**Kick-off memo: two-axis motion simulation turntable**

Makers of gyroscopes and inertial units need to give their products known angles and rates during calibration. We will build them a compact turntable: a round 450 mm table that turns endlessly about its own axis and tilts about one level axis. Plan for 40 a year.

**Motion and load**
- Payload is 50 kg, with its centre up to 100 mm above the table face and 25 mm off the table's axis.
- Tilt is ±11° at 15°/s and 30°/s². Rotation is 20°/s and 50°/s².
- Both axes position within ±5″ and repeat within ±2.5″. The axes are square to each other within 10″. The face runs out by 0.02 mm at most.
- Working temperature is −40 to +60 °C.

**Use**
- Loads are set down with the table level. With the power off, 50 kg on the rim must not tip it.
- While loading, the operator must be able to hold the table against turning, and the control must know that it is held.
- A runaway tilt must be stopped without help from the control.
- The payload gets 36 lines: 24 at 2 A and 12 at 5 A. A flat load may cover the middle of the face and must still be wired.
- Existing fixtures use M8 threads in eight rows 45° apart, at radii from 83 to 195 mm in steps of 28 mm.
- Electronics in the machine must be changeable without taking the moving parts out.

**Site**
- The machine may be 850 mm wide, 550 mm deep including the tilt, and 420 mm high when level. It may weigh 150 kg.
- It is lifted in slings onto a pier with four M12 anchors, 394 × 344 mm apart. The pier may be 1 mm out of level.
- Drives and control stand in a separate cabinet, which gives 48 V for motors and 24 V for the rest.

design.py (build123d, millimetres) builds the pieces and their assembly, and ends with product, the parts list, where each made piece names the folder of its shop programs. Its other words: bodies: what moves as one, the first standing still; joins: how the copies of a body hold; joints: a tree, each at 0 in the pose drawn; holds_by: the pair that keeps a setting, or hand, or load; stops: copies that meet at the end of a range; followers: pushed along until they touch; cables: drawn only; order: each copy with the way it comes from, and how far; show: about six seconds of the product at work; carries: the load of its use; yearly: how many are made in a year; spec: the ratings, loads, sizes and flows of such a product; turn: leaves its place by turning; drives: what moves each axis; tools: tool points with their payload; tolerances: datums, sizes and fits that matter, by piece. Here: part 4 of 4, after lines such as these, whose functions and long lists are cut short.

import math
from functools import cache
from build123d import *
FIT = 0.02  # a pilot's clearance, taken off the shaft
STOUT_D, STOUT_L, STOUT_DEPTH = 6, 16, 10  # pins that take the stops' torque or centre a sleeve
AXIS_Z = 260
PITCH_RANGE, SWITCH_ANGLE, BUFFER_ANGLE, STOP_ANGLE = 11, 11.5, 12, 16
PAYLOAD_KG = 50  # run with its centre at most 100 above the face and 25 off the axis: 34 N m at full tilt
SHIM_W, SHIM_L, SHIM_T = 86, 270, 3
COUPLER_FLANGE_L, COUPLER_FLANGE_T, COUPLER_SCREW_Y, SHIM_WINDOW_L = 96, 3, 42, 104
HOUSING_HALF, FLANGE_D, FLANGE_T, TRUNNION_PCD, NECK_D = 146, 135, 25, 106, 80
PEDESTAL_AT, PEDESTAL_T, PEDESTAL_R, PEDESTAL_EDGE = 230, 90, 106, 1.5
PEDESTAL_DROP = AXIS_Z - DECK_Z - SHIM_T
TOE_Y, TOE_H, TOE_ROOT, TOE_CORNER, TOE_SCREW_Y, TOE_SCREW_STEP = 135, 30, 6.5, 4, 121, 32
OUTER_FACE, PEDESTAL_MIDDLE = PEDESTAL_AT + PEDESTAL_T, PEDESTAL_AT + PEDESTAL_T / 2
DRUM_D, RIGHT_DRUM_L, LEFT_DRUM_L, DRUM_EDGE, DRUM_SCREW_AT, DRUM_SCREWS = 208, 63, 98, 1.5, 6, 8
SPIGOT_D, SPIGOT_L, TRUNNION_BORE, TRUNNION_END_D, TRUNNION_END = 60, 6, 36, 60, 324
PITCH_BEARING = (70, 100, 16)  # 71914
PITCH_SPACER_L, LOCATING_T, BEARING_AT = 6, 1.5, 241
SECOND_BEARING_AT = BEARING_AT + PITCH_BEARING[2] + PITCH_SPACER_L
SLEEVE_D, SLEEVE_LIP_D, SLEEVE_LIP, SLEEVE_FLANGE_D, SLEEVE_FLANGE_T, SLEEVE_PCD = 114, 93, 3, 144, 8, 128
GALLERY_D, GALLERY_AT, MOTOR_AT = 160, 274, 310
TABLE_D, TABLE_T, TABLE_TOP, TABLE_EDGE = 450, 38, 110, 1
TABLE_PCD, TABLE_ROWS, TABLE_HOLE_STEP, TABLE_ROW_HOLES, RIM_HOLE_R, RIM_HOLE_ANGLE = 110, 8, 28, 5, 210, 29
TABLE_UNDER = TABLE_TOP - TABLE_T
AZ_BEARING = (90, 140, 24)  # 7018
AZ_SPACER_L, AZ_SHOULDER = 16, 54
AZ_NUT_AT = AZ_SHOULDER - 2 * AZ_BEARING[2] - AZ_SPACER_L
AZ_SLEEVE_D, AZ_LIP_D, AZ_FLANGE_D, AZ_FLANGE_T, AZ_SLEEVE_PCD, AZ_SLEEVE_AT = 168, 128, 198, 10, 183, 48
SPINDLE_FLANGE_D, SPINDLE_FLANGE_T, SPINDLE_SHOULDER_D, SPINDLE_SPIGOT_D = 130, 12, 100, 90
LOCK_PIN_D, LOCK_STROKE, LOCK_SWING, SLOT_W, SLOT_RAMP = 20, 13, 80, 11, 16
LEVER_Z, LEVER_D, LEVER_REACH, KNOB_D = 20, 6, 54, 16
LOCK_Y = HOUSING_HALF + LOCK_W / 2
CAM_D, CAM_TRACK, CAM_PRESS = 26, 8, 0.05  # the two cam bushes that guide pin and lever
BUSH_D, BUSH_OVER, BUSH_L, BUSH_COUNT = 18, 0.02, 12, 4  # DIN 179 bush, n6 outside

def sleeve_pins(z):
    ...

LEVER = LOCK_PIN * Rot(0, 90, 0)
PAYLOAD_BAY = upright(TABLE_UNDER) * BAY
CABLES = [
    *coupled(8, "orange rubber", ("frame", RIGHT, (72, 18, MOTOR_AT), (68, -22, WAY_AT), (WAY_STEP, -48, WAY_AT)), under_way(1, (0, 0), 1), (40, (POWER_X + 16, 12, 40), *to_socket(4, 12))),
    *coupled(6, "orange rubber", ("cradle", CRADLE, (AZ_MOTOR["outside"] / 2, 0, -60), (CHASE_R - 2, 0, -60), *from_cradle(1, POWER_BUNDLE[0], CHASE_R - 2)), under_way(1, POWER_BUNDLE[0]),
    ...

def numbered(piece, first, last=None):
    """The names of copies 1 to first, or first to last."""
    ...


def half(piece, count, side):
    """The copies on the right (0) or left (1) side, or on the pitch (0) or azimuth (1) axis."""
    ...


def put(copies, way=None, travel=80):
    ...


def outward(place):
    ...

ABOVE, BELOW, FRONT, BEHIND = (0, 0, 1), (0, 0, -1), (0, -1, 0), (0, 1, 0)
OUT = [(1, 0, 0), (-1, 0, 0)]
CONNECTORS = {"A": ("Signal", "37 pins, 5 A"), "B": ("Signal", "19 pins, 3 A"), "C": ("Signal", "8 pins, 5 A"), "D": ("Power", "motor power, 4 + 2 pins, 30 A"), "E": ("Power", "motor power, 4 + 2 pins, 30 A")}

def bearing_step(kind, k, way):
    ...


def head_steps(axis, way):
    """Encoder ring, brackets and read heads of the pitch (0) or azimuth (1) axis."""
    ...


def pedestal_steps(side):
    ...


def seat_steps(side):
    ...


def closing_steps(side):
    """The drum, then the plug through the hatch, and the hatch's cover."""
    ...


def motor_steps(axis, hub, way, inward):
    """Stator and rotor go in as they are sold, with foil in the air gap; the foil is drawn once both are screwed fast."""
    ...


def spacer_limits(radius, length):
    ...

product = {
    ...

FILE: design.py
    "bodies": {
        "frame": ["Base-1"],
        "cradle": ["Housing-1", *numbered("Trunnion", 2), *numbered("Trunnion screw", 12), *numbered("Trunnion dowel", 2), *numbered("Cable sleeve", 2), *numbered("Pitch bearing inner ring", 4), *numbered("Pitch inner spacer", 2),
                   *numbered("Pitch locknut", 2), *numbered("Pitch hub pin", 6), *numbered("Pitch hub screw", 12), "Pitch rotor hub-1", "Pitch rotor-1", *numbered("Pitch rotor screw", 6), "Encoder hub-1",
                   "Encoder ring-1", *numbered("Encoder ring screw", 6), *numbered("Buffer", 4), "Brake disc-1", "Brake hub-1", *numbered("Brake hub screw", 6), *numbered("Azimuth sleeve pin", 3),
                   "Azimuth sleeve-1", *numbered("Azimuth sleeve screw, thread lock", 8), *numbered("Azimuth bearing outer ring", 2), "Azimuth outer spacer-1", "Labyrinth ring-1", *numbered("Labyrinth ring screw, thread lock", 8),
                   "Azimuth stator-1", *numbered("Azimuth stator screw", 6), "Azimuth sensor plate-1", "Azimuth plate pin-1", *numbered("Azimuth plate screw", 6), *half("Head bracket", 2, 1), *half("Bracket screw", 4, 1),
                   *half("Encoder read head", 2, 1), *half("Read head screw", 4, 1), "Slip ring stator-1", "Slip ring tab-1", "Tab pin-1", *numbered("Tab screw", 2), "Lower cover-1", *numbered("Lower cover screw", 8), "Slip ring cover-1",
                   *numbered("Slip ring cover screw", 6), "Lock body-1", *numbered("Cam bush", 2), *numbered("Lock screw", 4), "Lock sensor-1"],
        "table": ["Table-1", "Spindle-1", "Table pin-1", *numbered("Table screw", TABLE_ROWS), *numbered("Lock bush", BUSH_COUNT), "Socket plate-1", *numbered("Socket plate screw", 2),
                  "Payload socket-1", "Payload socket nut-1", "Payload plug-1", *numbered("Azimuth bearing inner ring", 2), "Azimuth inner spacer-1", "Azimuth locknut-1", "Azimuth hub-1", "Azimuth hub pin-1", *numbered("Azimuth hub screw", 6), "Azimuth rotor-1",
                  *numbered("Azimuth rotor screw", 6), "Encoder ring-2", *half("Encoder ring screw", 6, 1), "Slip ring rotor-1", *numbered("Slip ring screw", 3)],
        "lock": ["Lock pin-1", *numbered("Lock O-ring", 2), "Lock lever-1", "Ball knob-1"],
    },
    "joins": [
        *[[pin, "Base-1", "press"] for pin in numbered("Pedestal dowel", 4)],  # m6 in H7, a light drive fit, upright in a blind hole
        *[[pin, "Housing-1", "press"] for pin in numbered("Trunnion dowel", 2)],
        *[[pin, f"{holder}-{side + 1}", "press"] for piece, holder in (("Pitch hub pin", "Trunnion"), ("Pitch sleeve pin", "Pedestal")) for side in (0, 1) for pin in half(piece, 3, side)],
        *[[pin, "Housing-1", "press"] for pin in (*numbered("Azimuth sleeve pin", 3), "Azimuth plate pin-1")], ["Sensor plate pin-1", "Pedestal-2", "press"], ["Azimuth hub pin-1", "Spindle-1", "press"], ["Table pin-1", "Spindle-1", "press"],
        ["Tab pin-1", "Azimuth sensor plate-1", "press"], *[[bush, "Table-1", "press"] for bush in numbered("Lock bush", BUSH_COUNT)], *[[post, "Board tray-1", "press"] for post in numbered("Standoff", 4)],
        *[[bush, "Lock body-1", "press"] for bush in numbered("Cam bush", 2)],
        *[[f"{sleeve}-{k}", f"{holder}-{k}", "press"] for sleeve, holder in (("Cable sleeve", "Trunnion"), ("Way sleeve", "Pedestal")) for k in (1, 2)],
    ],
    "joints": [
        {"name": "pitch", "type": "hinge", "on": "frame", "moves": "cradle", "at": [0, 0, AXIS_Z], "axis": [1, 0, 0], "range": [-PITCH_RANGE, PITCH_RANGE]},
        {"name": "azimuth", "type": "hinge", "on": "cradle", "moves": "table", "at": [0, 0, AXIS_Z], "axis": [0, 0, 1]},
        {"name": "lock", "type": "turn-slide", "on": "cradle", "moves": "lock", "at": [0, -LOCK_Y, AXIS_Z + LEVER_Z], "axis": [0, 0, 1], "range": {"turn": [0, 2 * LOCK_SWING], "slide": [0, LOCK_STROKE + CAM_TRACK - LEVER_D]},
         "holds_by": ["Lock O-ring-1", "Cam bush-1"]},
    ],
    "stops": [{"joint": "lock.turn", "at": angle, "between": ["Lock lever-1", "Lock body-1"]} for angle in (0, 2 * LOCK_SWING)],
    "followers": [{"joint": "lock.slide", "between": ["Lock lever-1", "Cam bush-1"], "toward": -1}],  # the upper cam bush draws the lever down, not its weight
    "drives": [
        {"joint": "pitch", "by": ["Pitch stator-1", "Pitch rotor-1"], "rated": 35, "peak": 90, "speed": 15, "brake": True},
        {"joint": "azimuth", "by": ["Azimuth stator-1", "Azimuth rotor-1"], "rated": 12, "peak": 30, "speed": 20},
    ],
    "tools": [{"on": "Table-1", "at": [0, 0, AXIS_Z + TABLE_TOP], "payload_kg": PAYLOAD_KG}],
    "carries": [{"on": ["Table-1"], "newtons": round(9.81 * PAYLOAD_KG)}],

    "tolerances": {
        "Spindle": {"general": "ISO 2768-fH", "datums": [[(SPINDLE_SHOULDER_D + AZ_BEARING[0]) / 4, 0, AZ_SHOULDER - TABLE_UNDER], [AZ_BEARING[0] / 2, 0, AZ_NUT_AT + AZ_BEARING[2] - TABLE_UNDER]],
                    "features": [{"at": [AZ_BEARING[0] / 2, 0, AZ_NUT_AT + AZ_BEARING[2] - TABLE_UNDER], "size": "js5", "ra": 0.4}, {"at": [SPINDLE_FLANGE_D / 2 - 3, 0, 0], "place": 0.004, "ra": 0.4}]},
        # The table's top runs true to its own spindle, and leans against its underside by as much as that spindle's flange does.
        "Table": {"general": "ISO 2768-fH", "datums": [[SPINDLE_FLANGE_D / 2 - 3, 0, 0], [SPINDLE_SPIGOT_D / 2, 0, SPIGOT_L / 2]], "features": [{"at": [0, 0, TABLE_T], "place": 0.03, "ra": 0.8}]},
        "Trunnion": {"general": "ISO 2768-fH", "datums": [[0, -NECK_D / 2, 0], [PITCH_BEARING[0] / 2, 0, SECOND_BEARING_AT - HOUSING_HALF]],
                     "features": [{"at": [PITCH_BEARING[0] / 2, 0, SECOND_BEARING_AT - HOUSING_HALF], "size": "js5", "ra": 0.4}, {"at": [(SPIGOT_D - FIT) / 2, 0, -SPIGOT_L / 2], "size": "h5", "position": 0.01}]},
        "Housing": {"general": "ISO 2768-fH", "datums": [[HOUSING_HALF, 0, -NECK_D / 2], [HOUSING_HALF - SPIGOT_L / 2, SPIGOT_D / 2, 0], [0, -AZ_SLEEVE_PCD / 2, AZ_SLEEVE_AT]],
                    "features": [{"at": [-HOUSING_HALF, 0, -NECK_D / 2], "place": 0.03}, {"at": [HOUSING_HALF - SPIGOT_L / 2, SPIGOT_D / 2, 0], "size": "H6"},
                                 {"at": [SPIGOT_L / 2 - HOUSING_HALF, SPIGOT_D / 2, 0], "size": "H6", "position": 0.035}]},
        "Pedestal": {"general": "ISO 2768-fH", "datums": [[TOE_Y - TOE_CORNER, -PEDESTAL_DROP, PEDESTAL_T / 2], [0, GALLERY_D / 2 - 4, GALLERY_AT - PEDESTAL_AT]],
                     "features": [{"at": list(pin.position), "position": 0.04} for pin in sleeve_pins(GALLERY_AT - PEDESTAL_AT - STOUT_DEPTH / 2)]},
        "Pedestal shim": {"datums": [[0, SHIM_WINDOW_L, 0]], "features": [{"at": [0, SHIM_WINDOW_L, SHIM_T], "place": 0.01}]},
        "Azimuth sleeve": {"general": "ISO 2768-fH", "datums": [[AZ_SLEEVE_PCD / 2, 0, 0], [AZ_BEARING[1] / 2, 0, -AZ_BEARING[2]]], "features": [{"at": [AZ_BEARING[1] / 2, 0, -AZ_BEARING[2]], "size": "H6", "ra": 0.4}]},
        "Pitch sleeve": {"general": "ISO 2768-fH", "datums": [[0, SLEEVE_FLANGE_D / 2 - 2, 0], [PITCH_BEARING[1] / 2, 0, -PITCH_BEARING[2]]], "features": [{"at": [PITCH_BEARING[1] / 2, 0, -PITCH_BEARING[2]], "size": "H6", "ra": 0.4}]},
        "Pitch inner spacer": spacer_limits(PITCH_BEARING[0] / 2 + 2, PITCH_SPACER_L), "Pitch outer spacer": spacer_limits(PITCH_BEARING[1] / 2 - 2, PITCH_SPACER_L),
        "Azimuth inner spacer": spacer_limits(AZ_BEARING[0] / 2 + 2, AZ_SPACER_L), "Azimuth outer spacer": spacer_limits(AZ_BEARING[1] / 2 - 2, AZ_SPACER_L),
        "together": [["Base", "Pedestal"]],  # once the shims have brought the bores into line, the base is drilled through the toes' pilot holes and both are reamed
    },
    "cables": CABLES,
    "order": [
        put("Base-1"), put(numbered("Corner pad", 4), BELOW), put(numbered("Foot stud", 4), BELOW), put(numbered("Levelling foot", 4), BELOW),
        *[put(half("Foot set screw", 2, k), OUT[1 - k], 20) for k in (0, 1)], put(numbered("Lifting eye", 4), ABOVE),
        put("Connector box-1", ABOVE), put(numbered("Box screw", 4), ABOVE),
        put([f"{kind} socket {code}-1" for code, (kind, _) in CONNECTORS.items()], FRONT, 30), put("Earth plate-1", FRONT, 20), put([*numbered("Earth plate screw", 2), *numbered("Earth post", 2)], FRONT, 20),
        put("Earth nut-1", BEHIND, 10), put(numbered("Pedestal socket", 2), ABOVE), put(numbered("Pedestal socket screw", 4), ABOVE),
        {"group": "tray", "steps": [put("Board tray-1"), put(numbered("Standoff", 4), BELOW), put("Junction board-1", ABOVE), put(numbered("Board screw", 4), ABOVE)]},
        put("@tray", BEHIND, 100), put(numbered("Tray screw", 2), BEHIND, 20),
        put("Box lid-1", ABOVE), put(numbered("Lid screw", 4), ABOVE), put("Duct cover-1", BELOW), put(numbered("Duct screw", 10), BELOW), put(numbered("Pedestal shim", 2), ABOVE),
        {"group": "cradle", "steps": [
            put("Housing-1"), put(numbered("Azimuth sleeve pin", 3), ABOVE), put("Azimuth plate pin-1", BELOW), put("Azimuth sleeve-1", ABOVE, 120), put(numbered("Azimuth sleeve screw, thread lock", 8), ABOVE),
            bearing_step("Azimuth", 2, ABOVE), put(["Azimuth outer spacer-1", "Azimuth inner spacer-1"], ABOVE), bearing_step("Azimuth", 1, ABOVE),
            put("Labyrinth ring-1", ABOVE), put(numbered("Labyrinth ring screw, thread lock", 8), ABOVE),
            {"group": "spindle", "steps": [put("Spindle-1"), put("Table pin-1", ABOVE), put("Azimuth hub pin-1", BELOW)]},
            put("@spindle", ABOVE, 130), put("Azimuth locknut-1", BELOW, 100),
            # The axes are squared here, while sleeve and spindle still lift out as one. The trunnions then stay on.
            *[put(copies, OUT[side], 60) for side in (0, 1) for copies in (f"Trunnion dowel-{side + 1}", f"Trunnion-{side + 1}", half("Trunnion screw", 6, side))],
            *motor_steps("Azimuth", "Azimuth hub", BELOW, ABOVE),
            {"group": "azimuth plate", "steps": [put("Azimuth sensor plate-1"), put("Tab pin-1", BELOW)]},
            put("@azimuth plate", BELOW), put(numbered("Azimuth plate screw", 6), BELOW), *head_steps(1, BELOW),
            put(["Slip ring rotor-1", "Slip ring stator-1"], ABOVE, 200), put(numbered("Slip ring screw", 3), ABOVE), put("Slip ring tab-1", BELOW), put(numbered("Tab screw", 2), BELOW),
            {"group": "lock", "steps": [
                put("Lock body-1"), put("Cam bush-1", ABOVE, 100), put("Cam bush-2", ABOVE), {"group": "lock pin", "steps": [put("Lock pin-1"), put("Lock O-ring-2", BELOW, 30), put("Lock O-ring-1", BELOW, 30)]}, put("@lock pin", BELOW, 100),
                put("Lock lever-1", outward(LEVER), 30), put("Ball knob-1", outward(LEVER), 20), put("Lock sensor-1", BEHIND, 20)]},
            put("@lock", FRONT, 50), put(numbered("Lock screw", 4), FRONT, 30),
            put("Lower cover-1", BELOW), put(numbered("Lower cover screw", 8), BELOW), put("Slip ring cover-1", BELOW), put(numbered("Slip ring cover screw", 6), BELOW),
            *pedestal_steps(0), *pedestal_steps(1)]},
        put("@cradle", ABOVE, 150), put(numbered("Pedestal washer", 12), ABOVE), put(numbered("Pedestal screw", 12), ABOVE), put(numbered("Pedestal dowel", 4), ABOVE),
        *motor_steps("Pitch", "Pitch rotor hub", OUT[0], OUT[1]), *seat_steps(0),
        {"group": "pitch plate", "steps": [put("Pitch sensor plate-1"), put(numbered("Limit sensor", 2), OUT[0], 20), put(numbered("Limit sensor nut", 2), OUT[0], 15)]},
        put("Sensor plate pin-1", OUT[1]), put("@pitch plate", OUT[1]), put(numbered("Sensor plate screw", 4), OUT[1]),
        {"group": "encoder hub", "steps": [put("Encoder hub-1"), put(half("Buffer", 2, 0), ABOVE, 20), put(half("Buffer", 2, 1), BELOW, 20)]},
        put("@encoder hub", OUT[1]), put(half("Pitch hub screw", 6, 1), OUT[1]), *head_steps(0, OUT[1]), *seat_steps(1),
        put("Brake hub-1", OUT[1]), put(numbered("Brake hub screw", 6), OUT[1]), put(["Brake body-1", "Brake disc-1"], OUT[1]), put(numbered("Brake screw", 4), OUT[1], 130),
        *closing_steps(0), *closing_steps(1),
        {"group": "table", "steps": [put("Table-1"), put(numbered("Lock bush", BUSH_COUNT), BELOW)]},
        put("@table", ABOVE), put(numbered("Table screw", TABLE_ROWS), ABOVE),
        {"group": "payload socket", "steps": [put("Payload socket-1"), put("Socket plate-1", outward(PAYLOAD_BAY), 30), put("Payload socket nut-1", outward(PAYLOAD_BAY), 30)]},
        *[put(copies, outward(PAYLOAD_BAY), 60) for copies in ("@payload socket", numbered("Socket plate screw", 2), "Payload plug-1")],
        put([f"Plug {code}-1" for code in CONNECTORS], FRONT, 30), put(numbered("Plug gland", 5), FRONT, 30),
    ],
    "show": [
        {"move": {"lock.turn": 2 * LOCK_SWING}, "seconds": 0.6}, {"move": {"lock.turn": 0}, "seconds": 0.6},
        {"move": {"pitch": PITCH_RANGE, "azimuth": 45}, "seconds": 1.2}, {"move": {"pitch": -PITCH_RANGE, "azimuth": 135}, "seconds": 2},
        {"move": {"pitch": 0, "azimuth": 180}, "seconds": 1.2}, {"move": {"azimuth": 360}, "seconds": 1.6, "steady": True},
    ],
    "spec": {"grams": 145000, "size": [2 * OUTER_FACE + RIGHT_DRUM_L + LEFT_DRUM_L, TABLE_D, AXIS_Z + TABLE_TOP], "volts": 48, "watts": 400, "celsius": [-40, 60]},
}
